Hand-over after the visit to a coating-line builder, for design

The customer fills small parts trays inside solvent-coating booths. The vapour makes the inside Zone 1 (IEC 60079 series), and people now do the handling. They want a ceiling-mounted, explosion-proof SCARA robot arm, 300 a year. Parts arrive all round, also straight under the robot's own mount.

What it must do:
- reach 500 mm, with no blind spot inside that circle; stroke 150 mm
- carry 3 kg, gripper included, with its centre up to 100 mm below the tool end; parts are up to 200 mm square
- with 1 kg: 7 m/s at the tool and a standard 25/300/25 mm cycle within 0.4 s; heavier parts may go slower
- lift at 1 m/s; turn parts half a turn either way, at 2,000 degrees/s
- repeat within 0.02 mm in plan

What it must fit:
- two existing parallel beams, 192 mm clear between them; four M8 bolts, 160 mm apart along the beams and 208 mm across
- 240 mm of height between the beams, up to the top of the robot's own sockets
- raised tool end no more than 600 mm below the beams' underside
- grippers that clamp on 25 mm of a 20 mm shaft
- ten signal wires and three 6 mm air lines for the gripper, with no cable or hose loose outside the arms

Mass: 30 kg at most, as two people lift it into place. The site has 220 V single phase and clean compressed air. The control cabinet stands outside the booth. The motors may total 1,450 W.

It runs two shifts, 4,000 hours a year, at 5 to 40 °C. Wearing parts should last three years, and must be changeable with the robot still on its beams.

The maker is a small robot builder that assembles by hand at the bench. It can pay for a few simple tools, but not for large-series tooling.

## Design

**No blind spot under the mount**

The disc decides the layout. Links of 300 and 200 mm would reach 500 mm but leave a blind circle of 100 mm radius. Two links of 250 mm close it, if the outer arm can pass under the inner one. So I stack everything downward: flange under the beams, shoulder gear, neck, inner arm, elbow gear, a column, then the outer arm. Both joints swing ±225 degrees. The raised quill's top is at 322 mm above its tip and the inner arm's underside at 337, so 15 mm remain, or 13 at the upper stop. The beams' underside is 511 mm above the tip.

**Keeping vapour out without the weight**

The loads come first. I allow 3,600 g for load and quill, an estimated 9 kg for the outer arm, taken 150 mm from the elbow, and 7.6 kg for the inner arm. The controller accelerates by 2,600 degrees/s² (45 rad/s²) at the shoulder and 3,400 (59 rad/s²) at the elbow. Stretched out, the inertia about the shoulder is 3.6 × 0.5² + 9 × 0.4² + 7.6 × 0.17² = 2.6 kg m², which asks 116 N m. The elbow's acceleration adds 59 N m. That makes 175 N m.

Flameproof housings are one way to protect the motors. A 10 mm aluminium shell round the outer arm, some 0.22 m², weighs about 5.9 kg; 3 mm of plastic weighs 0.8. The extra 5 kg adds 54 N m and takes the shoulder to 229, over the 216 N m peak of a size 32 gear. I therefore pressurise the arm with clean air, and the covers can be light.

Air enters at the base, goes by a tube to the outer arm's nose, and returns through every room to a vent on the base. Power comes on only after a flow switch has proved 200 Pa across the vent's 7 mm orifice for five minutes. That is about 26 l/min, or 131 l, nine times the 14 l inside. A second switch cuts power below 50 Pa.

**Shoulder and elbow**

Cables and air must run inside, so both joints need hollow centres. Hollow strain wave gears give that, with little backlash and a crossed roller bearing that carries the arm. With the flexspline held, a 50:1 unit reduces by 51. The motors stand beside the axes on 1:1 belts; on the axis they would block the harness.

- Shoulder: 750 W, 2.39 N m × 51 = 122 N m, so the gear's 76 N m rating governs. Its peak is 216, against 175 stretched out. But with 1 kg and the elbow at 90 degrees, braking both joints from full speed takes 72 N m, and their coupled motion 156. That makes 228, and at 70 degrees the sum is about 240: a miss on these masses, so the controller must brake more gently from about 35 to 100 degrees.
- Elbow: 400 W, size 25. It needs about 70 N m stretched out, and 82 bent, of a 98 N m peak.

At 564 and 658 degrees/s the motors turn at 4,794 and 5,593 rpm. The tool then moves at 9.84 × 0.5 + 11.48 × 0.25 = 7.8 m/s.

The elbow bearing limits heavy loads. At 70% speed, 3 kg is thrown outward with 203 N. With the quill down and the load 100 mm below it, the lever is 576 mm, so the load alone makes 117 N m. With the arm's own mass I estimate 215 at most over all the loads and speeds that I allow, and the bearing takes 258. At full speed the load alone would make 239 and the arm would take the total past the limit. So 3 kg runs at 70% speed, 2 kg at 85%, and 1 kg at full speed.

**The inner arm as a closed box**

That moment reaches the inner arm as torsion. An open trough with 6 mm walls has a torsion constant of about 17,000 mm⁴; closed by a metal lid it has over 4 million. The hump over the elbow motor is therefore structural: a casting with a 3.5 mm wall, held metal to metal by 14 M4 screws and two dowels. The price is that the robot must never run without it.

Inner arm, hump and both parts of the base housing are sand cast in A356: at 300 a year, patterns pay and dies don't. The castings have drafted sides, and their seats are milled. Arm and hump are heat-treated to T6. Flange and chassis are milled from 6061, as they are mostly flat seats and pockets; neck and column are turned. The outer cover is cast in V0 polyurethane, in a resin mould: a steel one, 185 mm deep and with a slide for the hatch's opening, would be large-series tooling. The pan is shallow and is moulded in PC-ABS V0. Both wear dissipative paint. The access cover and the blanks for harness bracket and belt guard are laser cut.

Shoulder and lift motor work near rated torque, since they also have to speed up their own rotors, pulleys and gear or nut. Their plates are 10 mm aluminium on solid rails, bare and laid in heat paste, so that flange and chassis act as heat sinks.

**Lift and roll on one shaft**

A separate slide and spindle would need two guides in the nose. A ball screw spline does both jobs on one 20 mm shaft. Its lead is 20 mm, so 1,100 mm/s needs 3,300 rpm at the nut and 4,950 at the 200 W motor, through 40:60 teeth. That motor gives 0.64 × 1.5 × 2π / 0.02 = 302 N before losses, rated 250, against 35 N of weight.

The 100 W roll motor drives the spline nut through two belt stages, 20:64 and 18:60 teeth, 10.7:1 in all. A 3 kg square of 200 mm has 0.02 kg m²; the rated 3.2 N m brings it to 2,600 degrees/s in 0.28 s. The 8.4 N m peak pulls 293 N in the second belt, which bears 300. Weight could screw the quill down through either nut, so both motors have brakes.

**The harness twists**

Each joint twists about 390 mm of harness by up to 225 degrees, which is 577 degrees a metre. Jacketed cable won't bear that. I use fine-stranded ETFE cores, greased and loose in slack braids, sliding through bushes and a flared liner.

**Assembly and service**

The shoulder gear and motor go on the flange; inner and outer arm are built on the bench and hung from below. Then come harness, pan and housing. The outer cover lifts 70 mm for access to the two belts at the quill, and the lift motor comes out through a side hatch. The roll motor's belt runs in the pan and is reached from below. The shoulder and elbow belts encircle the harness, so it must be unplugged at one end and drawn back to change them.

**Check against the brief**

- Reach 500 mm, full disc, stroke 150 mm: met.
- 3 kg: met, at 70% speed.
- 7 m/s with 1 kg: met, 7.8. Lift 1 m/s: met, 1.1. Roll angle: met, ±360 degrees. Roll speed: met, up to 2,600 degrees/s for light parts. In a single half turn a 3 kg square gets to about 2,080 at the peak of 8.4 N m, where 6.4 would only give 1,800. That leaves out losses and the drive's own inertia, so 2,000 isn't shown for it: they have to be reckoned in, and a wider second belt must allow a higher peak if it falls short. The second belt's life at 293 N needs a test.
- Cycle of 0.4 s: I estimate 0.32 s, using higher acceleration in short moves; to be tested.
- Repeatability: to be tested.
- Beams: met. The housing's rim is 189 mm wide in the 192 mm gap, and the bolts match.
- Height between the beams: met, 212 mm to the connector's levers. Tool end: met, 511 mm.
- Gripper shaft: met, 20 mm with 27 mm free.
- Wires and air lines: met as far as the socket and outlets under the outer arm; the gripper's own short leads from there stay outside. A sleeve that comes in the box is to hold them, from the tail's socket to the gripper, tied to the air outlets on its way and coiled from there. It isn't in the model yet, and has to be tested over stroke and turn. The wires carry only intrinsically safe signals.
- Mass: 25.7 kg of the 30 allowed. A sum of the pieces may come to 27.8, still without the joints' stops, so it counts as met only when the first one has been weighed.
- Supply and motor power: met, 220 V and 1,450 W.
- Zone 1: to be tested and certified, with the cabinet's purge control and the encoders' backup cell, which stays live without purge air. A 100 ohm resistor potted to the cell holds a short circuit to 36 mA, to make that circuit intrinsically safe. A burst gripper tube could make an estimated 4.2 kPa inside, and the covers are meant to bear 5. The trade asks a margin of 1.5, which allows 5 / 1.5 = 3.3 kPa. So each of the gripper's air lines has a restrictor at the cabinet, which passes 200 l/min at most. As I estimate 1.6 kPa for 150 l/min, a burst then makes about 1.6 × (200 / 150)² = 2.8 kPa. The restrictors may slow the gripper.
- 5 to 40 °C: to be tested; the drivers trip at 85 °C in the motor.
- Three years' wear: to be tested. I give the harness 20,000 hours or 5 million end-to-end swings. Over 12,000 hours that allows one such swing every 9 s, so a busier cell would need it sooner; the customer has to tell us the rate. From that cycle the lives of gears and bearings must be worked out too. The backup cell misses the three years: the robot is off for 4,760 hours a year, and 1.2 Ah at 0.2 mA lasts 6,000. It takes 2.9 Ah, so a larger cell and clip must go in.
- Wearing parts changed on the beams: met. The four belts in the arms can be changed there. For the shoulder's belt and the whole harness, the base housing has to lift clear of the shoulder motor. In one piece, its top would then stand about 300 mm above the beams' underside, and only 240 is given. So the housing is split 72 mm up, between its two switches, into a frame and a hood. Each clears the motor by itself, the taller one at 128 + 98 = 226 mm.
- 300 a year with simple tools: not costed. The outer cover's mould would be the dearest tool, so the cover is cast in a resin mould, with the hatch's inserts glued in. It has to be tested at the 5 kPa.

One more trade-off: shoulder and elbow turn more than a full circle, so they have no hard stops and rely on software limits. That is a miss. Each must get a trailing stop, with a loose dog that lets it turn its 450 degrees; the elbow's must unscrew, as the outer cover lifts past it, and the blow at full speed has to be worked out. The model below doesn't have these stops yet, and they hold up its release.

design.py (build123d, millimetres) builds the pieces and their assembly, and ends with product, the parts list, where each made piece names the folder of its shop programs. Its other words: bodies: what moves as one, the first standing still; joins: how the copies of a body hold; joints: a tree, each at 0 in the pose drawn; stops: copies that meet at the end of a range; couples: gears, screws, belts and cables; cables: drawn only; order: each copy with the way it comes from, and how far; show: about six seconds of the product at work; stands: false if it is held, hung or bolted down; mounted: what a wall, door or bench holds; in_place: wound, tied or threaded where it sits; yearly: how many are made in a year; spec: the ratings, loads, sizes and flows of such a product; drives: what moves each axis; tools: tool points with their payload; unit: two parts of one bought reducer or screw. Part 1 of 4:

FILE: design.py
"""Ceiling-mounted, pressurised four-axis SCARA: 500 mm reach, 3 kg payload, 150 mm stroke."""
import functools
import math
from types import SimpleNamespace as Sizes

from build123d import *


def circle_of(d, count, start=0, at=(0, 0)):
    """Evenly spaced points on a bolt circle."""
    angles = [math.radians(start + 360 * k / count) for k in range(count)]
    return [(at[0] + d / 2 * math.cos(a), at[1] + d / 2 * math.sin(a)) for a in angles]


def rows_of(xs, y):
    """Points at each x, on both sides of the middle plane."""
    return [(x, side * y) for x in xs for side in (-1, 1)]


# ---------------------------------------------------------------- axes: z = 0 is the tip of the raised quill; there is no floor
LINK = 250
STROKE, OVERRUN = 150, 2  # the stops stand so far beyond each end of the stroke
SWING, ROLL = 225, 360
BASE_Z, ARM_Z, FORE_Z = 491, 337, 73  # undersides of flange, inner arm and outer chassis
LEAD = 20  # of the ball screw
REDUCTION = 51  # 50:1 strain wave gear with the flexspline held

# ---------------------------------------------------------------- common sizes
DRAFT = 1
LEAD_IN = 0.5
EDGE_BREAK, SLOT_BREAK = 0.5, 0.3  # on the cut rims that a hand meets, and along the zero slots
CAST_R = 2  # inside the castings
PLAY, SHAFT_PLAY, RACE_TIGHT = 0.04, 0.03, 0.008  # off the diameter of a spigot and of a keyed shaft end; on a seat for a bearing
GASKET, GASKET_FITTED = 1, 0.85  # solid rubber between metal faces
SPONGE, SPONGE_FITTED = 3, 2  # closed-cell foam under the covers
COVER_WALL = 3
PITCH = {3: 0.5, 4: 0.7, 5: 0.8, 6: 1}
CLEAR = {3: 3.4, 4: 4.5, 5: 5.5, 6: 6.6}
HEAD = {3: 5.5, 4: 7, 5: 8.5, 6: 10}
HEX_KEY = {3: 2.5, 4: 3, 5: 4, 6: 5}
COUNTERBORE = {3: 6, 4: 8, 5: 9.5}
SUNK = {3: (6.72, 2), 5: (11.2, 3)}  # ISO 10642: head and key
SUNK_HEAD = SUNK[3][0]
# Outer cover, service hatch and pan wear this paint. Brass sleeves take each screw's force through the plastic. Their flanges bite the paint, and their screws,
# dry in bare threads, earth it; under the pan the serrated washers of the air outlets do that.
DISSIPATIVE = "static-dissipative polyurethane, 1e6 to 1e9 ohm to earth"
LIMITER, PAN_LIMITER, SLEEVE_TIGHT = Sizes(d=5.5, bore=4, flange=(7.5, 0.5), length=4), Sizes(d=4.5, bore=3.6, length=3.2), 0.04
EARTH_PAD, EARTH_SUNK, EARTH_DEPTH = 12, 0.3, 7.5  # spot faces, masked from the coat so that the earth lugs lie on bare metal
ZERO_SLOT, ZERO_DEPTH = 6, 3  # at zero, one flat gauge slips into a slot on each side of the shoulder, and of the elbow
PORT, UNION, FINE_PITCH = 10, 12, 1  # M10x1 and M12x1 of the air fittings
HOSE = 6
DOWEL, DOWEL_LENGTH = 4, 10
DOWEL_SLOT = (DOWEL + 1, DOWEL + 0.03)  # the second dowel of a pair stands in a slot that points at the first

# ---------------------------------------------------------------- bought drives
# Hollow strain wave units of size 32 and 25; z from the mounting face. Their outer rings are in view.
SHOULDER = Sizes(d=142, h=22, pilot=80, pilot_h=12, bolts=circle_of(128, 12, 15), screw=5, seal=100,
                 out_d=112, out_h=34, out_pilot=60, out_bolts=circle_of(100, 12, 15), out_seal=76, out_depth=14,
                 flexspline=80, shaft=48, bore=36, top=31.5, shaft_bolts=circle_of(42, 6),
                 ring_d=118, ring_h=8, ring_spigot=86, pulley_z=18, pipe=35)
ELBOW = Sizes(d=107, h=23, pilot=68, pilot_h=9, bolts=circle_of(96, 12, 15), screw=4, seal=76,
              out_d=90, out_h=29, out_pilot=50, out_bolts=circle_of(78, 12, 15), out_seal=60, out_depth=10,
              flexspline=62, shaft=41, bore=29, top=26.5, shaft_bolts=circle_of(35, 6),
              ring_d=95, ring_h=6, ring_spigot=44, pulley_z=14, pipe=28)
OUT_PILOT_H, RING_SPIGOT_H, SEAL_CORD, SEAL_GROOVE = 2, 3, 2, (2.8, 1.5)
PIPE_WALL, PIPE_FLANGE, PIPE_ROOM, INPUT_WEB = 1.5, (7, 1.5), 0.2, 4.5
# AC servos with the 80, 60 and 40 mm standard faces, each with a thread in its shaft's end; keys to DIN 6885: width, length, height over the axis.
MOTOR_750 = Sizes(square=80, length=97, brake=0, flange=8, pilot=70, bolts=circle_of(90, 4, 45), screw=6, shaft=19, reach=35, key=(6, 25, 12), end=5)
MOTOR_400 = Sizes(square=60, length=92, brake=0, flange=7, pilot=50, bolts=circle_of(70, 4, 45), screw=5, shaft=14, reach=30, key=(5, 20, 9), end=5)
MOTOR_200 = Sizes(**{**vars(MOTOR_400), "length": 101, "brake": 28})
MOTOR_100 = Sizes(square=40, length=105, brake=35, flange=5, pilot=30, bolts=circle_of(46, 4, 45), screw=4, shaft=8, reach=25, key=(3, 14, 5.2), end=3)
SHAFT_STEP = 3  # the shaft's shoulder is so much wider, and stands so far out of the motor's face
END_WASHER, END_DEPTH, END_GAP, END_RECESS = {3: (12, 2), 5: (25, 3.5)}, 10, 0.5, (30, 4)  # a washer and a screw draw each pulley against its shoulder
ENCODER = 22  # length of the cap at the rear of each motor
COUNTERSHAFT, COUNTER_THREAD = Sizes(shaft=8, key=(2, 10, 4.8), end=3), 7
PLUG_Y, PLUG_OUT, PLUG_BOOT, PLUG_NOSE = 7.5, 6, 13, (3, 6, 10)

# ---------------------------------------------------------------- belt drives
# Stock low-backlash timing belts, 5MGT and 3MGT. Each groove has the belt's own tooth form, with no play added; the cords lie so far over the rim.
WIDE = Sizes(pitch=5, cord=0.57, depth=1.93, tip=1.44, back=1.88, belt=15)
NARROW = Sizes(pitch=3, cord=0.38, depth=1.14, tip=0.85, back=1.27, belt=9)
STRONG = Sizes(**{**vars(NARROW), "belt": 15})  # bears 300 N; the roll's peak asks 293
FLANK, BELT_ROOM = 12, 1  # the tooth's curved flanks are drawn straight
JOINT_TEETH, NUT_TEETH, LIFT_TEETH, PINION_TEETH, WHEEL_TEETH, ROLL_TEETH = 40, 60, 40, 18, 64, 20
JOINT_BELT, LIFT_BELT, SPLINE_BELT, ROLL_BELT = 400, 495, 399, 552  # stock lengths, which give the motors' places
GUIDE, BEAD = 1, (0.4, 0.5)  # thickness of a guide flange; width and height of the bead staked over it
KEY_ROOM = 0.2
# Motor plates: x of the motor on its link, z of the plate's underside, thickness, outline and slots about the motor.
# Shoulder and lift motor work near their rated torque, so each stands on a thick aluminium plate and two solid rails, all bare and laid in heat paste:
# about 0.3 K/W lead into flange and chassis, which are their heat sinks.
PLATE, HEAT_PLATE, SLOT_TRAVEL, PILOT_PLAY = 6, 10, 4, 0.2
RAIL, RAIL_HOLES = (77, 12, 27), (-33, 33)
SLOT_WASHER = Sizes(d=10, bore=5.3, t=2)  # hardened; it bridges a slot in the aluminium, on a ledge as deep as it is thick
SHOULDER_PLATE = Sizes(motor=MOTOR_750, x=100, z=41, t=HEAT_PLATE, size=(84, 104), slots=rows_of(RAIL_HOLES, 46), screw=5, edge=-42, post=-51)
ELBOW_PLATE = Sizes(motor=MOTOR_400, x=-150, z=34, t=PLATE, size=(96, 64), slots=rows_of((-40, 40), 18), screw=5, edge=-35, post=-45, r=2)  # its bosses stand 4 clear of the belt's teeth
LIFT_PLATE = Sizes(motor=MOTOR_200, x=-77.8, z=50, t=HEAT_PLATE, size=(83, 84), slots=rows_of(RAIL_HOLES, 35.5), screw=5, edge=-62, post=-72, r=5)
ROLL_PLATE = Sizes(motor=MOTOR_100, x=101.5, z=6, t=PLATE, size=(52, 68), slots=rows_of((-16, 16), 27), screw=4, edge=-26)
TONGUE = 16
JACK = Sizes(head=4.5, screw=4, length=16, tight=0.04)
TALL_POST, SHORT_POST = Sizes(rises=[RAIL[2] + HEAT_PLATE / 2], d=14, seat=10, seat_h=9), Sizes(rises=[PLATE / 2], d=10, seat=8, seat_h=5.5)  # a jack screw at each rise
PULL = Sizes(screw=3, length=20, seat=141, z=ROLL_PLATE.z + PLATE / 2)  # it draws the roll motor's plate back, and a straight driver turns it from behind the tail
GUARD = Sizes(t=1.5, r=1.5, half=36.5, height=27, end=55, hole=38, slot=16, foot=12, reach=60, screws=[(49, -54), (-25, 54)])  # over the shoulder's belt; inside sizes, z from the tray

# ---------------------------------------------------------------- harness fittings
BASE_BUNDLE, FORE_BUNDLE, HALF_BUNDLE = 19, 18, 14  # as squeezed by the clamp in the base, the clamp in the outer arm and the ties in the inner arm
CLAMP = Sizes(band=2.5, width=12, tab=2, reach=9.5)  # reach: from the bundle to the screw
TIE = Sizes(width=4.8, t=1.3)
POST_D, POST_H = 11, 31  # under the outer arm's clamp

# ---------------------------------------------------------------- base: z from the flange's underside
FLANGE_X, FLANGE_W, FLANGE_T = (-77, 168), 225, 20
MOUNT_Y, MOUNT_D, MOUNT_DOWEL, MOUNT_JACK = 104, 9, 8, 6
MOUNT_BOLTS = rows_of((-24, 136), MOUNT_Y)  # M8 up into two beams: the flange hangs under them, and the housing stands between them
MOUNT_DOWELS = rows_of((61,), MOUNT_Y)
MOUNT_JACKS = rows_of((-49, 111), MOUNT_Y)  # M6 levelling screws
MOUNT_HOLES = [(MOUNT_BOLTS, MOUNT_D), (MOUNT_DOWELS, MOUNT_DOWEL), (MOUNT_JACKS, MOUNT_JACK)]
TRAY, TRAY_R, TRAY_Z = (202, 132), 11, 14
FLANGE_ZERO = (79, FLANGE_W / 2 + 4)  # y of the zero slot's ends
HOUSING_X, HOUSING_FOOT, HOUSING_TOP, HOUSING_H, HOUSING_R = 45, (224, 164), (206, 144), 171, 6
HOUSING_Z = FLANGE_T + GASKET_FITTED
HOUSING_WALL = 4
RIM, RIM_T, RIM_R = (241, 189), 4, 8
HOUSING_SCREWS = rows_of((HOUSING_X - 80, HOUSING_X, HOUSING_X + 80), 88)
# The housing is split between its two switches, into a frame of height h and a hood: each can be lifted off the shoulder's motor between the beams
FRAME = Sizes(h=72, post=(14, 181), ear=(12, 178), ear_t=5, screws=rows_of((-53, 65, 143), 84), earth=(95, -88))
HOOD_FOOT = FRAME.h + GASKET_FITTED
PANEL, PANEL_T, PANEL_R, PANEL_SUNK = (107, 113), 4, 5, 2
PANEL_SEAT = HOUSING_H - PANEL_SUNK - PANEL_T - GASKET_FITTED
PANEL_Z = HOUSING_Z + HOUSING_H - PANEL_SUNK
HATCH, HATCH_LEDGE, LEDGE_SUNK = (88, 94), 12, 1  # the earth lug's pad is faced so far into the ledge
PANEL_SCREWS = rows_of((-48.5, 0, 48.5), 51.5) + [(-48.5, 0), (48.5, 0)]
# Heavy-duty bulkhead connector of size 10B: flange, body, cut-out and holes of that standard.
CONNECTOR_AT, CONNECTOR_FLANGE, CONNECTOR_BODY, CONNECTOR_CUTOUT = (2, 26), (93, 43, 6), (73, 43, 27), (66, 35)
CONNECTOR_HOLES, CONNECTOR_PIVOT, CONTACTS_DOWN = rows_of((-41.5, 41.5), 16), (24, 13), 14
CONNECTOR_SCREWS = [(CONNECTOR_AT[0] + x, CONNECTOR_AT[1] + y) for x, y in CONNECTOR_HOLES]
LEVER = [(19, 8), (29, 7), (38, 12), (49, 9), (51, 14), (43, 19), (35, 28), (26, 40), (21, 42), (17, 38), (19, 35.5), (23, 36), (25, 31), (19, 20)]
UNIONS, UNION_DOWN = [(-10 + 21 * k, -13) for k in (-1, 0, 1)], 14
PURGE_AT = (35, -19)
SOCKET_AT, SOCKET_HOLES, SOCKET_FLANGE, SOCKET_HOOD, JACK_POST = (28, -38), 25, (33, 16, 1.5), (17, 9.4, 14), 4.8  # D-sub shell size E, with 4-40 jack posts
# The bracket rises from the tray to a shelf for cell and board, about halfway up to the hatch, and on to the harness clamp; z from the tray.
BRACKET = Sizes(t=2, r=2, width=84, foot=-64, riser=-41, shelf=90, back=-BASE_BUNDLE / 2 - CLAMP.band, top=120, screws=[(-28, -55), (28, -55)],
                clip=(-28, -28), clamp=(BASE_BUNDLE / 2 + CLAMP.reach, 112))
BOARD = Sizes(at=(14, -28), size=(54, 24), t=1.6, holes=[(-23.5, 0), (23.5, 0)], standoff=12)
BOARD_SCREWS = [(BOARD.at[0] + x, BOARD.at[1] + y) for x, y in BOARD.holes]
BOARD_PLUGS = (-16, 4), (-16, -5), (16, 0)  # the cell's socket, a second one for its successor, and the encoders' socket
CELL, CELL_Z = (14.5, 25), 14  # size 1/2 AA
BASE_EARTH, HOUSING_EARTH = (-47, 0), (38, 54)
# The purge vent stands on the housing's rear wall, and two diaphragm switches inside its far flank; at: along the wall, and up the housing
VENT = Sizes(at=(47, 110), d=54, length=46, flats=41, thread=32, pitch=1.5, stem=10, bore=26, orifice=7, seat=40, nut=(36, 4))
SWITCH = Sizes(at=[(5, 45), (5, 102)], d=54, h=28, stem=11, gland=4, nut=(16, 5))
WALL_PLAY = 0.5  # of their stems in the wall
NIPPLE = Sizes(d=3, bore=1.5, length=6, hose=4, vent=(0, -10), switch_z=6)  # on vent and flow switch, for the sensing hose between them

# ---------------------------------------------------------------- inner arm: z from its underside
ARM_R, ARM_H, ARM_EDGE = 67, 61, 1.5
ARM_ROOM_R, ARM_FLOOR, ARM_DECK = 61, 6, 55
ELBOW_PAD, NECK_PAD, ACCESS_PAD, PAD_R = 10, 50, 12, 56
ELBOW_HEADS, NECK_HEADS, RIB = 5.5, 52, (5, 9.5)
ARM_BOSS, BOSS_WEB, ARM_EARTH, ARM_EARTH_Z = 14, 8, (-135, 43), 24
DECK_ZERO, FLOOR_ZERO = (62, ARM_R + 4), (59, ARM_R + 4)  # y of the zero slots' ends at shoulder and elbow
ACCESS_D, ACCESS_COVER, ACCESS_T, ACCESS_SCREWS = 80, 120, 3, circle_of(108, 6)
NECK_D, NECK_BORE, NECK_SPIGOT = 115, SHOULDER.ring_spigot, 92
NECK_H = BASE_Z - SHOULDER.out_h - SHOULDER.ring_h - ARM_Z - ARM_H
BUSH_D, BUSH_T, BUSH_TIGHT, SHOULDER_GUIDE, ELBOW_GUIDE = 44, 10, 2, 28, 24  # the bores in which the harness turns freely
# The hump is a casting, screwed metal to metal on the deck: it closes the arm's box, which carries the elbow's moment as torsion.
HUMP_R, HUMP_CORNER, HUMP_END, HUMP_FOOT, HUMP_EDGE = 54, -119, -94, 11.5, 4
HUMP_WALL, HUMP_FOOT_T, HUMP_SPOT = 3.5, 4.5, 0.5
HUMP_ROOF = [(-310, 24), (-280, 29.5), (-260, 35), (-240, 45), (-220, 59), (-200, 71), (-184, 77), (-160, 79.5), (-140, 79.5)]
HUMP_KNEE, HUMP_KNEE_R, HUMP_TAIL = -130, 25, (-88, 72)
HUMP_OPENING, HUMP_REBATE, HUMP_BOSS = -1.5, 2.5, (10, 14)  # opening and gasket's rebate, out from the hump's wall
HUMP_ROW, HUMP_PIN = 60.5, 6  # the line of its screws, and how deep its dowels sit in the deck
HUMP_SCREWS = (rows_of((-142, -196, -LINK), HUMP_ROW) + circle_of(2 * HUMP_ROW, 6, 30, (-LINK, 0))[2:4]
               + rows_of((-118,), 58.5) + rows_of((-99,), 41) + rows_of((-89,), 15))
HUMP_DOWELS = [(-160, HUMP_ROW), (-232, HUMP_ROW)]
PARTITION = Sizes(t=2, r=21, hole=30, window=(36, 22), window_x=42, fork=66.5, end=120, lane=40.5, prong=18, neck=12, ties=(78, 112))

# ---------------------------------------------------------------- outer arm: x from the elbow, z from the chassis' underside
COLUMN_D, COLUMN_BORE, COLUMN_FLANGE, COLUMN_SEAT = 63, ELBOW.ring_spigot, (100, 16), 20
COLUMN_H = ARM_Z - ELBOW.out_h - ELBOW.ring_h - FORE_Z - COLUMN_SEAT
COLUMN_CIRCLE, COLUMN_RELIEF = 53.5, (45, 105)
COLUMN_BOLTS, COLUMN_DOWEL = circle_of(COLUMN_CIRCLE, 8, 22.5), (COLUMN_CIRCLE / 2, 0)
COLUMN_PIN = 7  # depth of the radial slot in which that dowel clocks the column, while its seat centres it
LINER, COLUMN_BUSH_Z = Sizes(d=32, tight=0.1, inner=17, flange=(36, 2), flare=2), 140  # the liner of the harness' window reaches in to that radius
COLUMN_ZERO, PROP_Z = (46, COLUMN_FLANGE[0] / 2 + 4), 54.5  # two long M5 screws, turned into the column at PROP_Z, prop the raised cover
CHASSIS_H, COVER_FOOT, CHASSIS_EDGE = 23, 7, 3
SKIRT_GAP, STEP_LEAD = 1.2, 1  # round the chassis' step at the cover's foot, of which draft and blends leave 0.7 or more under the step's lead-in
# The cover's tiers at its foot: radius round the quill, and half width where they run into the bulge.
BULGE_R, BULGE_BLEND, FLANK_X = 65.5, 12, -30
NOSE_UPPER, NOSE_MIDDLE, NOSE_BAND = (43, 49.3), (48.5, 46.4), (51, 44.2)
TAIL_UPPER, TAIL_R = [(30, 47.5), (96, 45.5), (149, 39)], 9
TAIL_MIDDLE, TAIL_BAND = (48.5, 151), (50, 152.5)  # half width and end
BAND_TOP, COVER_TOP, ROOF_EDGE = 31, 192, 4.5
ROOF = [(-305, 146), (-285, 153), (-250, 165), (-190, 179.5), (-140, 187), (-90, 190.8), (-45, COVER_TOP)]
ROOF_KNEE, ROOF_KNEE_R, ROOF_TAIL = 66, 30, (160, 126)
NOSE_CREASE, TAIL_CREASE = [(-305, 86), (-200, 102), (-25, 143)], [(-70, 95), (160, 132)]
CHIMNEY_D, CHIMNEY_BORE, CHIMNEY_TOP = 48.5, 44.4, 181.5
CHIMNEY_MOUTH, CHIMNEY_LEAD = 45.5, (171, 173.5)  # its bore widens between these heights, and leads the sleeve's O-ring in
WELL_D, WELL_FOOT, WELL_WALL = 108.5, 176, 2  # it passes over the elbow's rings, so the cover can be raised 70 to reach belts, clamp and lead sockets
SEAL_GROOVE_D, SEAL_Z, SEAL_T, SEAL_TIGHT = 60, 178, 6, 1.5  # of the column seal in its groove
SEAL_HUB, SEAL_HUB_H, SEAL_WEB, SEAL_LIP, SEAL_SQUEEZE = 70, 12, 2, 5, 0.5
COVER_SCREWS, COVER_SCREW_Z, COVER_THREAD = (-232, -64, 105), 17, 9
# A flat land on the cover's far flank carries the hatch by which the lift motor is changed; at: x and z of its middle
LAND = Sizes(y=50, ramp=[(-226, 50), (-246, 38)], r=10, top=162)
SERVICE = Sizes(at=(-131, 93), size=(162, 130), opening=(134, 102), r=7, screws=rows_of((-74, -25, 25, 74), 58) + [(-74, 0), (74, 0)])
INSERT = Sizes(d=4.5, head=(7, 2))
CHASSIS_POCKETS = [(-208, -42, -28, 28, 10), (58, 132, -38, 38, ROLL_PLATE.z), (126, 145.5, 6.5, 40, ROLL_PLATE.z), (126, 145.5, -40, -6.5, ROLL_PLATE.z),
                   (PULL.seat, 175, -12, 12, ROLL_PLATE.z)]  # x from and to, y from and to, floor
BELT_WAY = (-190, 26)  # where the spline belt's channel runs out into the first pocket, and its half width there
POCKET_R, FOOT_BORE, FOOT_HEADS, ROLL_OPENING = 7, 36, 6, (30, 26)
AIR_HOLES, AIR_HOLE, AIR_NOTCH = rows_of((0,), 27), 12, 14  # beside the roll motor: by them the purge air goes on from the tail through the pan
# Under the tail, behind the pan: brake release button and user socket
TAIL_X, TAIL_Y, BUTTON_H = 138, 22.5, 18
BUTTON_AT, FORE_SOCKET = rows_of((TAIL_X,), TAIL_Y)
FORE_CLAMP, CHASSIS_EARTH = (47, FORE_BUNDLE / 2 + CLAMP.reach), (47, -20)
LEAD_SOCKET = Sizes(at=rows_of((-2,), 46), size=(20, 12, 29), foot=(40, 3), screws=[(-15.5, 0), (15.5, 0)], ports=(22, 11), plug=(10, 9, 12))
PAN_R, PAN_X, PAN_BULGE, PAN_DEPTH, PAN_DRAFT = 42.5, (-122, 126), 58, 32, 2
PAN_EDGE = 4
PAN_CORNER, PAN_ROOT = COVER_WALL / 2, COVER_WALL / 4  # radii inside: round its floor, and where a boss meets the wall
PAN_GROOVE = 4  # width of its gasket, over the middle of its wall
PAN_SCREWS, PAN_WELL, PAN_SEAT = rows_of((-140,), 30.5) + rows_of((0,), 51) + rows_of((118.5,), 35.5), (10.5, 6.6), PAN_LIMITER.length
OUTLETS = [(-30, -34), (-30, 34), (30, 34)]
# No line lies in the pan: the air crosses it in three stiff posts, outside the roll belt's loop
AIR_POST, FITTING_H = Sizes(seat=13, d=14, collar=17, collar_t=3, thread=10.5, seal=1.6), 15
BOND_WASHER = (18, 10.5, 0.9)  # DIN 6798 A
QUILL_D, QUILL_BORE, QUILL_Z, QUILL_LENGTH, QUILL_FLAT = 20, 12, -73, 322, (6, 14, 0.6)
NUT = Sizes(d=56, flange=72, flange_t=6, bolts=circle_of(64, 6, 30), race=47, boss=44, screws=circle_of(34, 6), nose=33)
SPLINE_SEAT, SPLINE_NOSE, SPLINE_TOP, SPLINE_FACE = 6, -30, 17.5, 31.5
SCREW_FACE, SCREW_SEAT, SCREW_TOP = 42, 66, 74.5
NUT_PULLEY_WEB = 4
SPACER = Sizes(r=42, room=31.5, end=57, web=12, bolts=rows_of((28, 50), 36.75), dowels=rows_of((39,), 36.75), pin=7)
COLLAR_D, COLLAR_H, COLLAR_SLIT, COLLAR_SCREW_X, COLLAR_SEAT, BUFFER_T = 38, 9, 1.5, 14, 5, 3
CIRCLIP = Sizes(groove=19, t=1.2, width=1.3, d=24)  # DIN 471 for a 20 shaft, behind each collar
SLEEVE = Sizes(d=44, bore=39.5, length=108, ledge=(22, 3.5), seal=(42, 1.5), seal_z=104, groove=(42.1, 2.1))  # its O-ring is squeezed 23% in the chimney
NOZZLE = Sizes(clamp=48, y=-(SLEEVE.d + HOSE) / 2, tie=125, end=140)  # the purge tube's end, about the quill: clamped on the spacer and tied to the sleeve
# Roll countershaft in two 6000 bearings, the lower one inside the wheel: at the roll's peak the upper bears 510 N, for 8,800 h at full speed,
# or 17,600 h at half of it, which a half turn doesn't exceed on average
COUNTER = Sizes(x=-110.4, d=31, top=16, waist=22.5, flange=54, flange_t=5, bolts=circle_of(44, 4, 45), travel=2.5, way=34, collar=13, shim=1)
BEARING, BEARING_RACE, BEARING_SPACER = (10, 26, 8), 15.1, 12
WHEEL = Sizes(top=6, room=52, web=4, hub=18, hub_h=11.5, holes=circle_of(36, 6, 30), hole=10)  # top: over the middle of its belt
ROLL_BELT_Z = -8  # middle of the first stage, in the pan

# ---------------------------------------------------------------- worked out
CHASSIS_FLOOR, CHASSIS_RIM, CHASSIS_STEP = CHASSIS_POCKETS[0][-1], COVER_FOOT - SPONGE_FITTED, COVER_WALL + SKIRT_GAP
DOUBLE_POST = Sizes(**{**vars(TALL_POST), "rises": [PLATE / 2, LIFT_PLATE.z + HEAT_PLATE / 2 - CHASSIS_FLOOR]})  # tensions the spline belt and the lift belt
SHOULDER_BELT_Z, ELBOW_BELT_Z = [(unit.pulley_z + unit.top + INPUT_WEB) / 2 for unit in (SHOULDER, ELBOW)]
SPLINE_BELT_Z = SPLINE_FACE + NUT_PULLEY_WEB - STRONG.belt / 2 - BELT_ROOM
LIFT_BELT_Z = SCREW_FACE - NUT_PULLEY_WEB + NARROW.belt / 2 + BELT_ROOM
# Driving pulleys: plate and z place the motor's shaft in them; step and guide are the bore and rim of their flanges.
SHOULDER_DRIVER = Sizes(belt=WIDE, teeth=JOINT_TEETH, motor=MOTOR_750, plate=SHOULDER_PLATE, z=SHOULDER_BELT_Z, step=54, guide=67, hub=30)
ELBOW_DRIVER = Sizes(belt=WIDE, teeth=JOINT_TEETH, motor=MOTOR_400, plate=ELBOW_PLATE, z=ELBOW_BELT_Z, step=54, guide=67, hub=25)
LIFT_DRIVER = Sizes(belt=NARROW, teeth=LIFT_TEETH, motor=MOTOR_200, plate=LIFT_PLATE, z=LIFT_BELT_Z, step=32, guide=41, hub=25)
ROLL_DRIVER = Sizes(belt=NARROW, teeth=ROLL_TEETH, motor=MOTOR_100, plate=ROLL_PLATE, z=ROLL_BELT_Z, step=14, guide=22, hub=13)
PINION_DRIVER = Sizes(belt=STRONG, teeth=PINION_TEETH, motor=COUNTERSHAFT, plate=None, z=SPLINE_BELT_Z, step=14, guide=22, hub=None)
UPPER_BEARING_Z = COUNTER.top - BEARING[2]
LOWER_BEARING_Z = UPPER_BEARING_Z - BEARING_SPACER - BEARING[2]
WHEEL_SEAT = LOWER_BEARING_Z - COUNTER.shim
COLUMN_GROOVE = (SEAL_Z - COLUMN_SEAT + SEAL_T - SEAL_HUB_H, SEAL_Z - COLUMN_SEAT + SEAL_T)
SLEEVE_Z = SCREW_SEAT + NUT.flange_t
SLEEVE_GROOVE = (SLEEVE.seal_z - SLEEVE.groove[1] / 2, SLEEVE.seal_z + SLEEVE.groove[1] / 2)
PAN_FLOOR = COVER_WALL - PAN_DEPTH
FORE_CLAMP_Z = CHASSIS_H + POST_H + CLAMP.band + FORE_BUNDLE / 2
TUBE_CLAMP = (NOZZLE.clamp, NOZZLE.y + HOSE / 2 + CLAMP.reach)
HUMP_SEAT, HATCH_STACK = HUMP_FOOT_T - HUMP_SPOT, SPONGE_FITTED + COVER_WALL
HOUSING_PAD = PANEL_SEAT - HATCH_LEDGE + LEDGE_SUNK
LEDGE_Z = SCREW_TOP + SLEEVE.ledge[1]
LOWER_COLLAR_Z = SPLINE_NOSE - OVERRUN - BUFFER_T - COLLAR_H
UPPER_COLLAR_Z = LEDGE_Z + STROKE + OVERRUN + 2 * BUFFER_T
UP = (Align.CENTER, Align.CENTER, Align.MIN)
AXIS = [(0, 0)]


def moved(points, x, y=0):
    return [(px + x, py + y) for px, py in points]


def plate_screws(plate):
    return moved(plate.slots, plate.x)


def jack_at(plate):
    return [(plate.x + plate.post, 0)]


def tip_r(belt, teeth):
    return round(belt.pitch * teeth / (2 * math.pi) - belt.cord, 2)


def track(driver):
    """Half the width between a driving pulley's flanges."""
    return (driver.belt.belt + BELT_ROOM) / 2


def staked_end(driver):
    return track(driver) + GUIDE + BEAD[1]


def hub_ends(driver):
    """From the middle of the belt: down to just past the shaft's end, and up to its shoulder."""
    end = staked_end(driver)
    if not driver.plate:
        return -end, end
    face = driver.plate.z + driver.plate.t - driver.z
    return min(face - driver.motor.reach - END_GAP, -end), face - SHAFT_STEP


def zero_line(x, ends):
    return [(x, y) for y in ends]


def lead_socket_screws():
    return [(x + dx, y + dy) for x, y in LEAD_SOCKET.at for dx, dy in LEAD_SOCKET.screws]


# ================================================================ features
def boss(points, d, z0, z1, mode=Mode.ADD):
    with Locations(*[(x, y, min(z0, z1)) for x, y in points]):
        Cylinder(d / 2, abs(z1 - z0), align=UP, mode=mode)


def hole(points, d, z0, z1):
    boss(points, d, z0, z1, Mode.SUBTRACT)


def tapped(points, d, mouth, depth):
    """Blind threads from the face at mouth, upward for a positive depth; the core hole goes two pitches further."""
    hole(points, d, mouth, mouth + depth)
    hole(points, d - PITCH[d], mouth, mouth + depth + math.copysign(2 * PITCH[d], depth))


def lead_in(points, d, mouth, way, size=LEAD_IN):
    """The chamfer at a hole's mouth; way is 1 where the face looks up."""
    with Locations(*[Location((x, y, mouth - way * size), (90 - 90 * way, 0, 0)) for x, y in points]):
        Cone(d / 2, d / 2 + size, size, align=UP, mode=Mode.SUBTRACT)


def countersunk(points, face, way, through, d=3):
    hole(points, CLEAR[d], face, face - way * through)
    lead_in(points, CLEAR[d], face, way, (SUNK[d][0] - CLEAR[d]) / 2)


def cross_hole(start, way, d, depth, mode=Mode.SUBTRACT):
    with Locations(Plane(start, z_dir=way)):
        Cylinder(d / 2, depth, align=UP, mode=mode)


def chamfered(*corners):
    """A turned profile of (r, z); a corner with a third number is chamfered by so much."""
    points = []
    for before, (r, z, *size), after in zip(corners[-1:] + corners[:-1], corners, corners[1:] + corners[:1]):
        for other in (before, after) if size else ():
            run = math.dist(other[:2], (r, z))
            points.append((r + (other[0] - r) * size[0] / run, z + (other[1] - z) * size[0] / run))
        points += [] if size else [(r, z)]
    return points


def turned(profile, mode=Mode.ADD):
    with BuildSketch(Plane.XZ) as section:
        with BuildLine():
            Polyline(*profile, close=True)
        make_face()
    revolve(section.sketch, Axis.Z, mode=mode)


def groove(d, outer, z0, z1):
    turned([(d / 2, z0), (outer / 2, z0), (outer / 2, z1), (d / 2, z1)], Mode.SUBTRACT)


def cast_boss(points, d, floor, top):
    """Takes a boss with a filleted foot out of a cored room; it grows from floor to top."""
    way = math.copysign(1, top - floor)
    with BuildSketch(Plane.XZ) as section:
        Polygon(*[(r, floor + way * z) for r, z in ((0, -5), (d / 2 + CAST_R, -5), (d / 2 + CAST_R, 0), (d / 2 + CAST_R, CAST_R), (d / 2, CAST_R))],
                (d / 2, top), (0, top), align=None)
        with Locations((d / 2 + CAST_R, floor + way * CAST_R)):
            Circle(CAST_R, mode=Mode.SUBTRACT)
    with BuildPart() as shape:
        revolve(section.sketch, Axis.Z)
    with Locations(*points):
        add(shape.part, mode=Mode.SUBTRACT)


def rounded_plan(size, r, x=0, y=0):
    with BuildSketch() as plan:
        with Locations((x, y)):
            RectangleRounded(*size, r)
    return plan.sketch


def slot_plan(a, b, width):
    with BuildSketch() as plan:
        SlotCenterPoint(((a[0] + b[0]) / 2, (a[1] + b[1]) / 2), b, width)
    return plan.sketch


def dowel_slot(dowels):
    (x0, y0), (x, y) = dowels
    with BuildSketch() as plan:
        with Locations((x, y)):
            SlotOverall(*DOWEL_SLOT, rotation=math.degrees(math.atan2(y - y0, x - x0)))
    return plan.sketch


def prism(plan, z0, z1, mode=Mode.ADD, taper=0):
    extrude(Plane.XY.offset(z0) * plan, amount=abs(z1 - z0), dir=(0, 0, math.copysign(1, z1 - z0)), taper=taper, mode=mode)


def hexagon(flats, z0, z1, mode=Mode.ADD):
    with BuildSketch() as plan:
        RegularPolygon(flats / 2, 6, major_radius=False)
    prism(plan.sketch, z0, z1, mode)


def ring(outer, inner, height):
    with BuildPart() as part:
        boss(AXIS, outer, 0, height)
        hole(AXIS, inner, 0, height)
    return part.part


def nose_plan(x0, r, x1, half):
    """Round at x0, and straight from there to a half width at x1."""
    lean = math.atan2(half, x1 - x0) - math.asin(r / math.hypot(x1 - x0, half))
    x, y = x0 - r * math.sin(lean), r * math.cos(lean)
    with BuildSketch() as plan:
        with BuildLine():
            ThreePointArc((x, y), (x0 - r, 0), (x, -y))
            Polyline((x, -y), (x1, -half), (x1, half), (x, y))
        make_face()
    return plan.sketch


def inset(plan, by):
    with BuildSketch() as smaller:
        add(plan)
        if by:
            offset(amount=-by)
    return smaller.sketch


def corners_at(sketch, test):
    return [v for v in sketch.vertices() if test(v.X, v.Y)]


def roof_edges(part, above):
    """The edges between a shell's roof and its walls."""
    roof = [f for f in part.faces() if f.normal_at().Z > 0.3 and f.center().Z > above]
    edges = [e for f in roof for e in f.edges()]
    return [e for e in edges if sum(e.is_same(other) for other in edges) == 1]


# ================================================================ base
def make_flange():
    with BuildPart() as part:
        prism(rounded_plan((FLANGE_X[1] - FLANGE_X[0], FLANGE_W), 2, sum(FLANGE_X) / 2), 0, FLANGE_T)
        chamfer(part.edges().filter_by(Plane.XY), EDGE_BREAK)
        prism(rounded_plan(TRAY, TRAY_R, HOUSING_X), TRAY_Z, FLANGE_T, Mode.SUBTRACT)
        for points, d in MOUNT_HOLES:
            hole(points, d, 0, FLANGE_T)
            lead_in(points, d, 0, -1, EDGE_BREAK)
            lead_in(points, d, FLANGE_T, 1, EDGE_BREAK)
        hole(AXIS, SHOULDER.pilot, 0, TRAY_Z)
        lead_in(AXIS, SHOULDER.pilot, 0, -1)
        tapped(SHOULDER.bolts, SHOULDER.screw, 0, 10)
        prism(slot_plan(*zero_line(0, FLANGE_ZERO), ZERO_SLOT), 0, ZERO_DEPTH, Mode.SUBTRACT)
        tapped(HOUSING_SCREWS, 5, FLANGE_T, -13)
        tapped([FRAME.earth], 4, FLANGE_T, -9.5)
        tapped(plate_screws(SHOULDER_PLATE), 5, TRAY_Z, -9.5)  # the rails' seats are masked from the coat
        hole([(SHOULDER_PLATE.x, 0)], END_RECESS[0], TRAY_Z - END_RECESS[1], TRAY_Z)
        tapped([*BRACKET.screws, *GUARD.screws, BASE_EARTH], 4, TRAY_Z, -9.5)
        hole([BASE_EARTH], EARTH_PAD, TRAY_Z - EARTH_SUNK, TRAY_Z)
        hole(jack_at(SHOULDER_PLATE), TALL_POST.seat, TRAY_Z, TRAY_Z - TALL_POST.seat_h - 0.5)
    return part.part


@functools.cache
def housing_body(wall=0, below=0):
    """The tapered body, smaller by wall, and run on below its foot."""
    with BuildPart() as part:
        for z in (-below, HOUSING_H - wall):
            size = [foot + (top - foot) * z / HOUSING_H - 2 * wall for foot, top in zip(HOUSING_FOOT, HOUSING_TOP)]
            with BuildSketch(Plane.XY.offset(z)):
                with Locations((HOUSING_X, 0)):
                    RectangleRounded(*size, HOUSING_R - wall / 2)
        loft()
        fillet(part.edges().group_by(Axis.Z)[-1], 3)
    return part.part


@functools.cache
def housing_outside(below=0):
    """The body on its rim."""
    with BuildPart() as part:
        prism(rounded_plan(RIM, RIM_R, HOUSING_X), -below, RIM_T, taper=2)
        fillet(part.edges().group_by(Axis.Z)[-1], 1)
        add(housing_body(0, below))
        fillet([e for e in part.edges().filter_by_position(Axis.Z, RIM_T - 0.01, RIM_T + 0.01)
                if abs(e.center().X - HOUSING_X) < HOUSING_FOOT[0] / 2 and abs(e.center().Y) < HOUSING_FOOT[1] / 2], 1)
    return part.part


def housing_wall(side, along, z):
    """A place on the outside of the housing's rear wall (side 0) or far flank (side 1), with z pointing out."""
    slope = (HOUSING_FOOT[side] - HOUSING_TOP[side]) / 2 / HOUSING_H
    half = HOUSING_FOOT[side] / 2 - slope * z
    if side:
        return Plane((along, half, z), x_dir=(1, 0, 0), z_dir=(0, 1, slope))
    return Plane((HOUSING_X + half, along, z), x_dir=(-slope, 0, 1), z_dir=(1, 0, slope))


VENT_WALL, SWITCH_WALLS = housing_wall(0, *VENT.at), [housing_wall(1, *at) for at in SWITCH.at]


@functools.cache
def housing_room(below=0):
    """The inside of the housing, less the ledge round the hatch."""
    with BuildPart() as part:
        add(housing_body(HOUSING_WALL, below))
        with BuildPart(mode=Mode.SUBTRACT) as ledge:
            prism(rounded_plan((PANEL[0] + 9, PANEL[1] + 9), 8), PANEL_SEAT - HATCH_LEDGE, HOUSING_H)
            prism(rounded_plan(HOUSING_FOOT, HOUSING_R), HOUSING_H - HOUSING_WALL, HOUSING_H)
            fillet([e for e in ledge.edges().group_by(Axis.Z)[2] if abs(e.center().X) < PANEL[0] - 20 and abs(e.center().Y) < PANEL[1] - 40], CAST_R)
    return part.part


def panel_recess():
    return rounded_plan((PANEL[0] + 1, PANEL[1] + 1), PANEL_R + 0.5)


def frame_ears(size, z0, z1, taper=DRAFT):
    """Bars across the housing, of which its room leaves an ear on each flank."""
    for x, y in FRAME.screws[::2]:
        prism(rounded_plan(size, 3, x), z0, z1, taper=taper)


def make_base_frame():
    """The housing's lower part, with a post under each screw of the hood."""
    with BuildPart() as part:
        add(housing_outside())
        chamfer(part.edges().group_by(Axis.Z)[0], EDGE_BREAK)
        prism(rounded_plan(RIM, RIM_R, HOUSING_X), FRAME.h, HOUSING_H + 1, Mode.SUBTRACT)
        frame_ears(FRAME.post, RIM_T - 1, FRAME.h)
        add(housing_room(), mode=Mode.SUBTRACT)
        hole(HOUSING_SCREWS, CLEAR[5], 0, RIM_T)
        tapped(FRAME.screws, 5, FRAME.h, -12.5)
        hole([FRAME.earth], CLEAR[4], 0, RIM_T)
        hole([FRAME.earth], 10, RIM_T - EARTH_SUNK, RIM_T)  # masked from the coat
        cross_hole(SWITCH_WALLS[0].origin, -SWITCH_WALLS[0].z_dir, PORT + WALL_PLAY, HOUSING_WALL)
    return part.part


def make_frame_gasket():
    outside = [foot + (top - foot) * FRAME.h / HOUSING_H for foot, top in zip(HOUSING_FOOT, HOUSING_TOP)]
    with BuildPart() as part:
        prism(rounded_plan(outside, HOUSING_R, HOUSING_X), 0, GASKET)
        frame_ears(FRAME.ear, 0, GASKET, 0)
        prism(rounded_plan([v - 2 * HOUSING_WALL for v in outside], HOUSING_R - HOUSING_WALL / 2, HOUSING_X), 0, GASKET, Mode.SUBTRACT)
        hole(FRAME.screws, CLEAR[5], 0, GASKET)
    return part.part


def make_base_housing():
    """The hood on the frame; z from the frame's foot."""
    with BuildPart() as part:
        add(housing_body())
        prism(rounded_plan(RIM, RIM_R, HOUSING_X), -1, HOOD_FOOT, Mode.SUBTRACT)
        frame_ears(FRAME.ear, HOOD_FOOT, HOOD_FOOT + FRAME.ear_t)
        add(housing_room(), mode=Mode.SUBTRACT)
        prism(panel_recess(), PANEL_SEAT, HOUSING_H, Mode.SUBTRACT)
        chamfer(part.faces().filter_by(Plane.XY).sort_by(Axis.Z)[-1].inner_wires()[0].edges(), EDGE_BREAK)
        prism(rounded_plan(HATCH, 7), PANEL_SEAT - HATCH_LEDGE, HOUSING_H, Mode.SUBTRACT)
        hole(FRAME.screws, CLEAR[5], HOOD_FOOT, HOOD_FOOT + FRAME.ear_t)
        tapped(PANEL_SCREWS, 3, PANEL_SEAT, -7)
        hole([HOUSING_EARTH], EARTH_PAD, PANEL_SEAT - HATCH_LEDGE, HOUSING_PAD)
        tapped([HOUSING_EARTH], 4, HOUSING_PAD, EARTH_DEPTH)
        for wall, stem in ((VENT_WALL, VENT.thread), (SWITCH_WALLS[1], PORT)):
            cross_hole(wall.origin, -wall.z_dir, stem + WALL_PLAY, HOUSING_WALL)
    return part.part


def make_base_gasket():
    with BuildPart() as part:
        prism(rounded_plan(RIM, RIM_R, HOUSING_X), 0, GASKET)
        prism(rounded_plan([v - 2 * HOUSING_WALL for v in HOUSING_FOOT], HOUSING_R - HOUSING_WALL / 2, HOUSING_X), 0, GASKET, Mode.SUBTRACT)
        hole(HOUSING_SCREWS, CLEAR[5], 0, GASKET)
        hole([FRAME.earth], CLEAR[4], 0, GASKET)
    return part.part


def socket_screws(at, turned_round=False):
    return [(at[0], at[1] + s) if turned_round else (at[0] + s, at[1]) for s in (-SOCKET_HOLES / 2, SOCKET_HOLES / 2)]


def socket_cutout(at, turned_round=False):
    return rounded_plan([v + 0.6 for v in SOCKET_HOOD[:2]][::-1 if turned_round else 1], 2, *at)


def make_connector_plate():
    with BuildPart() as part:
        prism(rounded_plan(PANEL, PANEL_R), 0, PANEL_T)
        prism(rounded_plan(CONNECTOR_CUTOUT, 2, *CONNECTOR_AT), 0, PANEL_T, Mode.SUBTRACT)
        prism(socket_cutout(SOCKET_AT), 0, PANEL_T, Mode.SUBTRACT)
        hole(CONNECTOR_SCREWS, 4, 0, PANEL_T)
        hole(socket_screws(SOCKET_AT), 3, 0, PANEL_T)
        hole([*UNIONS, PURGE_AT], UNION, 0, PANEL_T)
        countersunk(PANEL_SCREWS, PANEL_T, 1, PANEL_T)
    return part.part


def make_connector_gasket():
    with BuildPart() as part:
        prism(rounded_plan(PANEL, PANEL_R), 0, GASKET)
        prism(rounded_plan((HATCH[0] + 1, HATCH[1]), 3), 0, GASKET, Mode.SUBTRACT)
        hole(PANEL_SCREWS, CLEAR[3], 0, GASKET)
    return part.part


def make_harness_bracket():
    b = BRACKET
    inside = [(b.riser - b.t, b.t), (b.riser, b.shelf - b.t), (b.back - b.t, b.shelf)]
    outside = [(b.riser, 0), (b.riser - b.t, b.shelf), (b.back, b.shelf - b.t)]
    with BuildPart() as part:
        with BuildSketch(Plane.YZ) as section:
            Polygon((b.foot, 0), outside[0], inside[1], outside[2], (b.back, b.top), (b.back - b.t, b.top), inside[2], outside[1], inside[0], (b.foot, b.t), align=None)
            for corners, r in ((inside, b.r), (outside, b.r + b.t)):
                fillet(corners_at(section, lambda y, z: any(math.dist((y, z), corner) < 0.01 for corner in corners)), r)
        extrude(amount=b.width / 2, both=True)
        hole(b.screws, CLEAR[4], 0, b.t)
        hole([b.clip, *BOARD_SCREWS], CLEAR[3], b.shelf - b.t, b.shelf)
        cross_hole((b.clamp[0], b.back, b.clamp[1]), (0, -1, 0), CLEAR[5], b.t)
    return part.part


def guard_leg(foot):
    """Half of the guard's section, from the middle of its top down a skirt, and out along a foot if it has one."""
    g = GUARD
    inside, outside = [(g.half, g.height), (g.half + g.t, g.t)], [(g.half + g.t, g.height + g.t), (g.half, 0)]
    end = [outside[1], (g.reach, 0), (g.reach, g.t), inside[1]] if foot else [(g.half, g.t + g.r), (g.half + g.t, g.t + g.r)]
    with BuildSketch() as section:
        Polygon((0, g.height), inside[0], *end, outside[0], (0, g.height + g.t), align=None)
        for corners, r in ((inside, g.r), (outside, g.r + g.t)):
            fillet(corners_at(section, lambda x, y: any(math.dist((x, y), corner) < 0.01 for corner in corners)), r)
    return section.sketch


def guard_openings():
    """For the cable pipe and the tension post."""
    with BuildSketch() as plan:
        Circle(GUARD.hole / 2)
        add(slot_plan(*jack_at(SHOULDER_PLATE), (GUARD.end, 0), GUARD.slot))
    return plan.sketch


def make_belt_guard():
    """It shuts the shoulder's pulley and belt in as far as the motor's plate, so that slack leads can only lie on it"""
    g, flat = GUARD, GUARD.half - GUARD.r
    with BuildPart() as part:
        for x, y in g.screws:
            across = (0, math.copysign(1, y), 0)
            for x0, x1, foot in ((-flat, g.end, False), (x - g.foot / 2, x + g.foot / 2, True)):
                extrude(Plane((x0, 0, 0), x_dir=across, z_dir=(across[1], 0, 0)) * guard_leg(foot), amount=x1 - x0, dir=(1, 0, 0))
        extrude(Plane((0, 0, 0), x_dir=(-1, 0, 0), z_dir=(0, 1, 0)) * guard_leg(False), amount=flat, both=True)
        prism(guard_openings(), g.height, g.height + g.t, Mode.SUBTRACT)
        hole(g.screws, CLEAR[4], 0, g.t)
    return part.part


def make_battery_board():
    with BuildPart() as part:
        prism(rounded_plan(BOARD.size, 2), 0, BOARD.t)
        hole(BOARD.holes, 3.2, 0, BOARD.t)
    return part.part


# ================================================================ shoulder and elbow: one design in two sizes
def ring_profile(unit):
    """z from the unit's output face; the recess takes the output's pilot and the cable pipe's flange."""
    floor, spigot = -OUT_PILOT_H - PIPE_FLANGE[1], (unit.ring_spigot - PLAY) / 2
    return chamfered((unit.pipe / 2, floor, 0.3), (unit.out_pilot / 2, floor), (unit.out_pilot / 2, 0, LEAD_IN), (unit.ring_d / 2, 0, 1),
                     (unit.ring_d / 2, -unit.ring_h, 1), (spigot, -unit.ring_h), (spigot, -unit.ring_h - RING_SPIGOT_H, LEAD_IN),
                     (unit.pipe / 2, -unit.ring_h - RING_SPIGOT_H, LEAD_IN))


def output_ring(unit):
    with BuildPart() as part:
        turned(ring_profile(unit))
        hole(unit.out_bolts, CLEAR[unit.screw], 0, -unit.ring_h)
    return part.part


def make_shoulder_ring():
    return output_ring(SHOULDER)


def make_elbow_ring():
    return output_ring(ELBOW)


def pipe_top(unit):
    return unit.top + INPUT_WEB + 4.5


def pipe_profile(unit):
    """z from the unit's output face. The pipe stands still inside the spinning hollow shaft."""
    r, bore, rim = (unit.pipe - PLAY) / 2, unit.pipe / 2 - PIPE_WALL, (unit.pipe + PIPE_FLANGE[0]) / 2
    top, foot = unit.out_h + pipe_top(unit), -unit.ring_h - RING_SPIGOT_H
    return chamfered((bore, top, LEAD_IN), (r, top, 0.4), (r, -OUT_PILOT_H - PIPE_ROOM), (rim, -OUT_PILOT_H - PIPE_ROOM), (rim, -OUT_PILOT_H - PIPE_FLANGE[1]),
                     (r, -OUT_PILOT_H - PIPE_FLANGE[1]), (r, foot, 0.4), (bore, foot, LEAD_IN))


def revolved(profile):
    with BuildPart() as part:
        turned(profile)
    return part.part


def make_shoulder_pipe():
    return revolved(pipe_profile(SHOULDER))


def make_elbow_pipe():
    return revolved(pipe_profile(ELBOW))

NECK_PROFILE = chamfered((NECK_BORE / 2, NECK_H, LEAD_IN), (NECK_D / 2, NECK_H, LEAD_IN), (NECK_D / 2, 0, LEAD_IN), ((NECK_SPIGOT - PLAY) / 2, 0),
                         ((NECK_SPIGOT - PLAY) / 2, -2.5, LEAD_IN), (NECK_BORE / 2, -2.5, LEAD_IN))


def make_neck():
    with BuildPart() as part:
        turned(NECK_PROFILE)
        hole(SHOULDER.out_bolts, CLEAR[SHOULDER.screw], 0, NECK_H)
    return part.part


COLUMN_PROFILE = chamfered((COLUMN_BORE / 2, COLUMN_H, 1), (COLUMN_FLANGE[0] / 2, COLUMN_H, 1), (COLUMN_FLANGE[0] / 2, COLUMN_H - COLUMN_FLANGE[1], 1),
                           ((COLUMN_D - PLAY) / 2, COLUMN_H - COLUMN_FLANGE[1]), ((COLUMN_D - PLAY) / 2, 0, LEAD_IN), (COLUMN_RELIEF[0] / 2, 0, LEAD_IN),
                           (COLUMN_RELIEF[0] / 2, COLUMN_RELIEF[1]), (COLUMN_BORE / 2, COLUMN_RELIEF[1] + 2))


def make_column():
    with BuildPart() as part:
        turned(COLUMN_PROFILE)
        groove(SEAL_GROOVE_D, COLUMN_D, *COLUMN_GROOVE)
        hole(ELBOW.out_bolts, CLEAR[ELBOW.screw], COLUMN_H - COLUMN_FLANGE[1], COLUMN_H)
        tapped(COLUMN_BOLTS, 5, 0, 12.5)
        prism(dowel_slot([(0, 0), COLUMN_DOWEL]), 0, COLUMN_PIN, Mode.SUBTRACT)
        prism(slot_plan(*zero_line(0, COLUMN_ZERO), ZERO_SLOT), COLUMN_H - COLUMN_FLANGE[1], COLUMN_H, Mode.SUBTRACT)
        cross_hole((0, -COLUMN_D / 2, PROP_Z), (0, 1, 0), 5, COLUMN_D)
        cross_hole((0, 0, FORE_CLAMP_Z - COLUMN_SEAT), (1, 0, 0), LINER.d, COLUMN_D)  # the harness' window
    return part.part


LINER_R, LINER_END = (LINER.d + LINER.tight) / 2, LINER.inner - COLUMN_D / 2
LINER_PROFILE = chamfered((ELBOW_GUIDE / 2, LINER.flange[1], LINER.flare), (LINER.flange[0] / 2, LINER.flange[1], LEAD_IN), (LINER.flange[0] / 2, 0), (LINER_R, 0),
                          (LINER_R, LINER_END, LEAD_IN), (ELBOW_GUIDE / 2, LINER_END, LINER.flare))


def make_window_liner():  # the harness slides on it as it twists; z from the column's skin
    return revolved(LINER_PROFILE)


def make_arm_bush():
    return ring(BUSH_D + BUSH_TIGHT, SHOULDER_GUIDE, BUSH_T)


def make_column_bush():
    return ring(COLUMN_BORE + BUSH_TIGHT, ELBOW_GUIDE, BUSH_T)


# ================================================================ inner arm
def arm_plan(r):
    with BuildSketch() as plan:
        with Locations((-LINK / 2, 0)):
            SlotCenterToCenter(LINK, 2 * r)
    return plan.sketch


def hump_plan(grow=0):
    with BuildSketch() as plan:
        with BuildLine():
            ThreePointArc((-LINK, HUMP_R), (-LINK - HUMP_R, 0), (-LINK, -HUMP_R))
            Line((-LINK, -HUMP_R), (HUMP_CORNER, -HUMP_R))
            ThreePointArc((HUMP_CORNER, -HUMP_R), (HUMP_END, 0), (HUMP_CORNER, HUMP_R))
            Line((HUMP_CORNER, HUMP_R), (-LINK, HUMP_R))
        make_face()
        fillet(corners_at(plan, lambda x, y: x > -LINK + 1), 25)
    return inset(plan.sketch, -grow)


def arm_hollow(floor):
    with BuildPart() as part:
        prism(arm_plan(ARM_ROOM_R), floor, ARM_DECK)
        fillet(part.edges().filter_by(Plane.XY), CAST_R + 0.5)
    return part.part


@functools.cache
def arm_room(stock=0):
    """The cored inside with its pads, ribs and bosses; stock stands on the bosses that are faced."""
    with BuildPart() as part:
        add(arm_hollow(ARM_FLOOR))
        cast_boss(AXIS, 2 * ARM_ROOM_R + 4, ARM_FLOOR, ACCESS_PAD + 3)
        add(arm_hollow(ACCESS_PAD))
        cast_boss([(-LINK, 0)], 2 * PAD_R, ARM_FLOOR, ELBOW_PAD)
        cast_boss(AXIS, 2 * PAD_R, ARM_DECK, NECK_PAD)
        with BuildSketch(Plane.YZ.offset(-LINK / 2)) as ribs:
            with Locations(*{(y, 0) for x, y in ELBOW_PLATE.slots}):
                Rectangle(RIB[0], RIB[1], align=(Align.CENTER, Align.MIN))
            Rectangle(ARM_ROOM_R, ARM_FLOOR, align=(Align.CENTER, Align.MIN))
            fillet([v for v in ribs.vertices() if v.Y == ARM_FLOOR and abs(v.X) < ARM_ROOM_R / 2], CAST_R)
        extrude(ribs.sketch, amount=LINK / 2 - 45, both=True, mode=Mode.SUBTRACT)
        cast_boss(plate_screws(ELBOW_PLATE) + jack_at(ELBOW_PLATE), ARM_BOSS, ARM_FLOOR, ELBOW_PLATE.z + stock)
        for front in plate_screws(ELBOW_PLATE)[:2]:
            prism(slot_plan(*jack_at(ELBOW_PLATE), front, BOSS_WEB), ARM_FLOOR, ELBOW_PLATE.z - 4, Mode.SUBTRACT)
        cast_boss([ARM_EARTH], ARM_BOSS, ARM_FLOOR, ARM_EARTH_Z + stock)
        cast_boss(HUMP_SCREWS + HUMP_DOWELS, HUMP_BOSS[0], ARM_DECK, ARM_H - HUMP_BOSS[1])
    return part.part


def make_inner_arm():
    elbow = [(-LINK, 0)]
    with BuildPart() as part:
        prism(arm_plan(ARM_R), ARM_H, 0, taper=DRAFT)
        fillet(part.edges().group_by(Axis.Z)[0] + part.edges().group_by(Axis.Z)[-1], ARM_EDGE)
        add(arm_room(), mode=Mode.SUBTRACT)
        prism(hump_plan(HUMP_OPENING), ARM_DECK - 1, ARM_H, Mode.SUBTRACT)
        prism(hump_plan(HUMP_REBATE), ARM_H - SPONGE_FITTED, ARM_H, Mode.SUBTRACT)
        tapped(HUMP_SCREWS, 4, ARM_H, -9.5)  # the land under the hump's foot is masked from the coat
        hole(HUMP_DOWELS, DOWEL, ARM_H - HUMP_PIN, ARM_H)
        # seat of the neck
        hole(AXIS, NECK_SPIGOT, ARM_H - 3, ARM_H)
        lead_in(AXIS, NECK_SPIGOT, ARM_H, 1)
        hole(AXIS, BUSH_D, NECK_PAD, ARM_H)
        hole(SHOULDER.out_bolts, CLEAR[SHOULDER.screw], NECK_PAD, ARM_H)
        hole(SHOULDER.out_bolts, COUNTERBORE[SHOULDER.screw], 0, NECK_HEADS)
        # access from below
        hole(AXIS, ACCESS_COVER + 1, 0, ACCESS_T + GASKET_FITTED)
        lead_in(AXIS, ACCESS_COVER + 1, 0, -1, EDGE_BREAK)
        hole(AXIS, ACCESS_D, 0, ACCESS_PAD)
        tapped(ACCESS_SCREWS, 3, ACCESS_T + GASKET_FITTED, 5.5)
        # seat of the elbow unit and its motor
        hole(elbow, ELBOW.pilot, 0, ELBOW_PAD)
        lead_in(elbow, ELBOW.pilot, 0, -1)
        hole(moved(ELBOW.bolts, -LINK), CLEAR[ELBOW.screw], 0, ELBOW_PAD)
        hole(moved(ELBOW.bolts, -LINK), COUNTERBORE[ELBOW.screw], ELBOW_HEADS, ELBOW_PAD)
        tapped(plate_screws(ELBOW_PLATE), 5, ELBOW_PLATE.z, -11.5)
        hole(jack_at(ELBOW_PLATE), SHORT_POST.seat, ELBOW_PLATE.z, ELBOW_PLATE.z - 7)
        hole([(ELBOW_PLATE.x, 0)], END_RECESS[0], END_RECESS[1], RIB[1])
        tapped([ARM_EARTH], 4, ARM_EARTH_Z, -9)  # its boss is faced, and masked from the coat
        # zero slots
        prism(slot_plan(*zero_line(0, DECK_ZERO), ZERO_SLOT), ARM_H - ZERO_DEPTH, ARM_H, Mode.SUBTRACT)
        prism(slot_plan(*zero_line(-LINK, FLOOR_ZERO), ZERO_SLOT), 0, ZERO_DEPTH, Mode.SUBTRACT)
    return part.part


def make_access_cover():
    with BuildPart() as part:
        boss(AXIS, ACCESS_COVER, 0, ACCESS_T)
        countersunk(ACCESS_SCREWS, 0, -1, ACCESS_T)
    return part.part


def make_access_gasket():
    with BuildPart() as part:
        boss(AXIS, ACCESS_COVER, 0, GASKET)
        hole(AXIS, ACCESS_D, 0, GASKET)
        hole(ACCESS_SCREWS, CLEAR[3], 0, GASKET)
    return part.part


@functools.cache
def hump_body(wall=0):
    """The hump over the elbow motor; with wall, the room inside it."""
    roof = [(x, z - wall * math.hypot(1, (after[1] - before[1]) / (after[0] - before[0])))
            for before, (x, z), after in zip(HUMP_ROOF[:1] + HUMP_ROOF, HUMP_ROOF, HUMP_ROOF[1:] + HUMP_ROOF[-1:])]
    tail = (HUMP_TAIL[0], HUMP_TAIL[1] - wall)
    with BuildPart() as part:
        prism(hump_plan(-wall), 0, HUMP_ROOF[-1][1] + 5, taper=DRAFT)
        with BuildSketch(Plane.XZ):
            with BuildLine():
                Spline(*roof, tangents=[(1, 0.15), (1, 0)])
                FilletPolyline(roof[-1], (HUMP_KNEE, roof[-1][1]), tail, radius=HUMP_KNEE_R - wall)
                Polyline(tail, (tail[0], -1), (roof[0][0], -1), roof[0])
            make_face()
        extrude(amount=ARM_R, both=True, mode=Mode.INTERSECT)
        fillet(roof_edges(part, 10), CAST_R if wall else HUMP_EDGE)
    return part.part
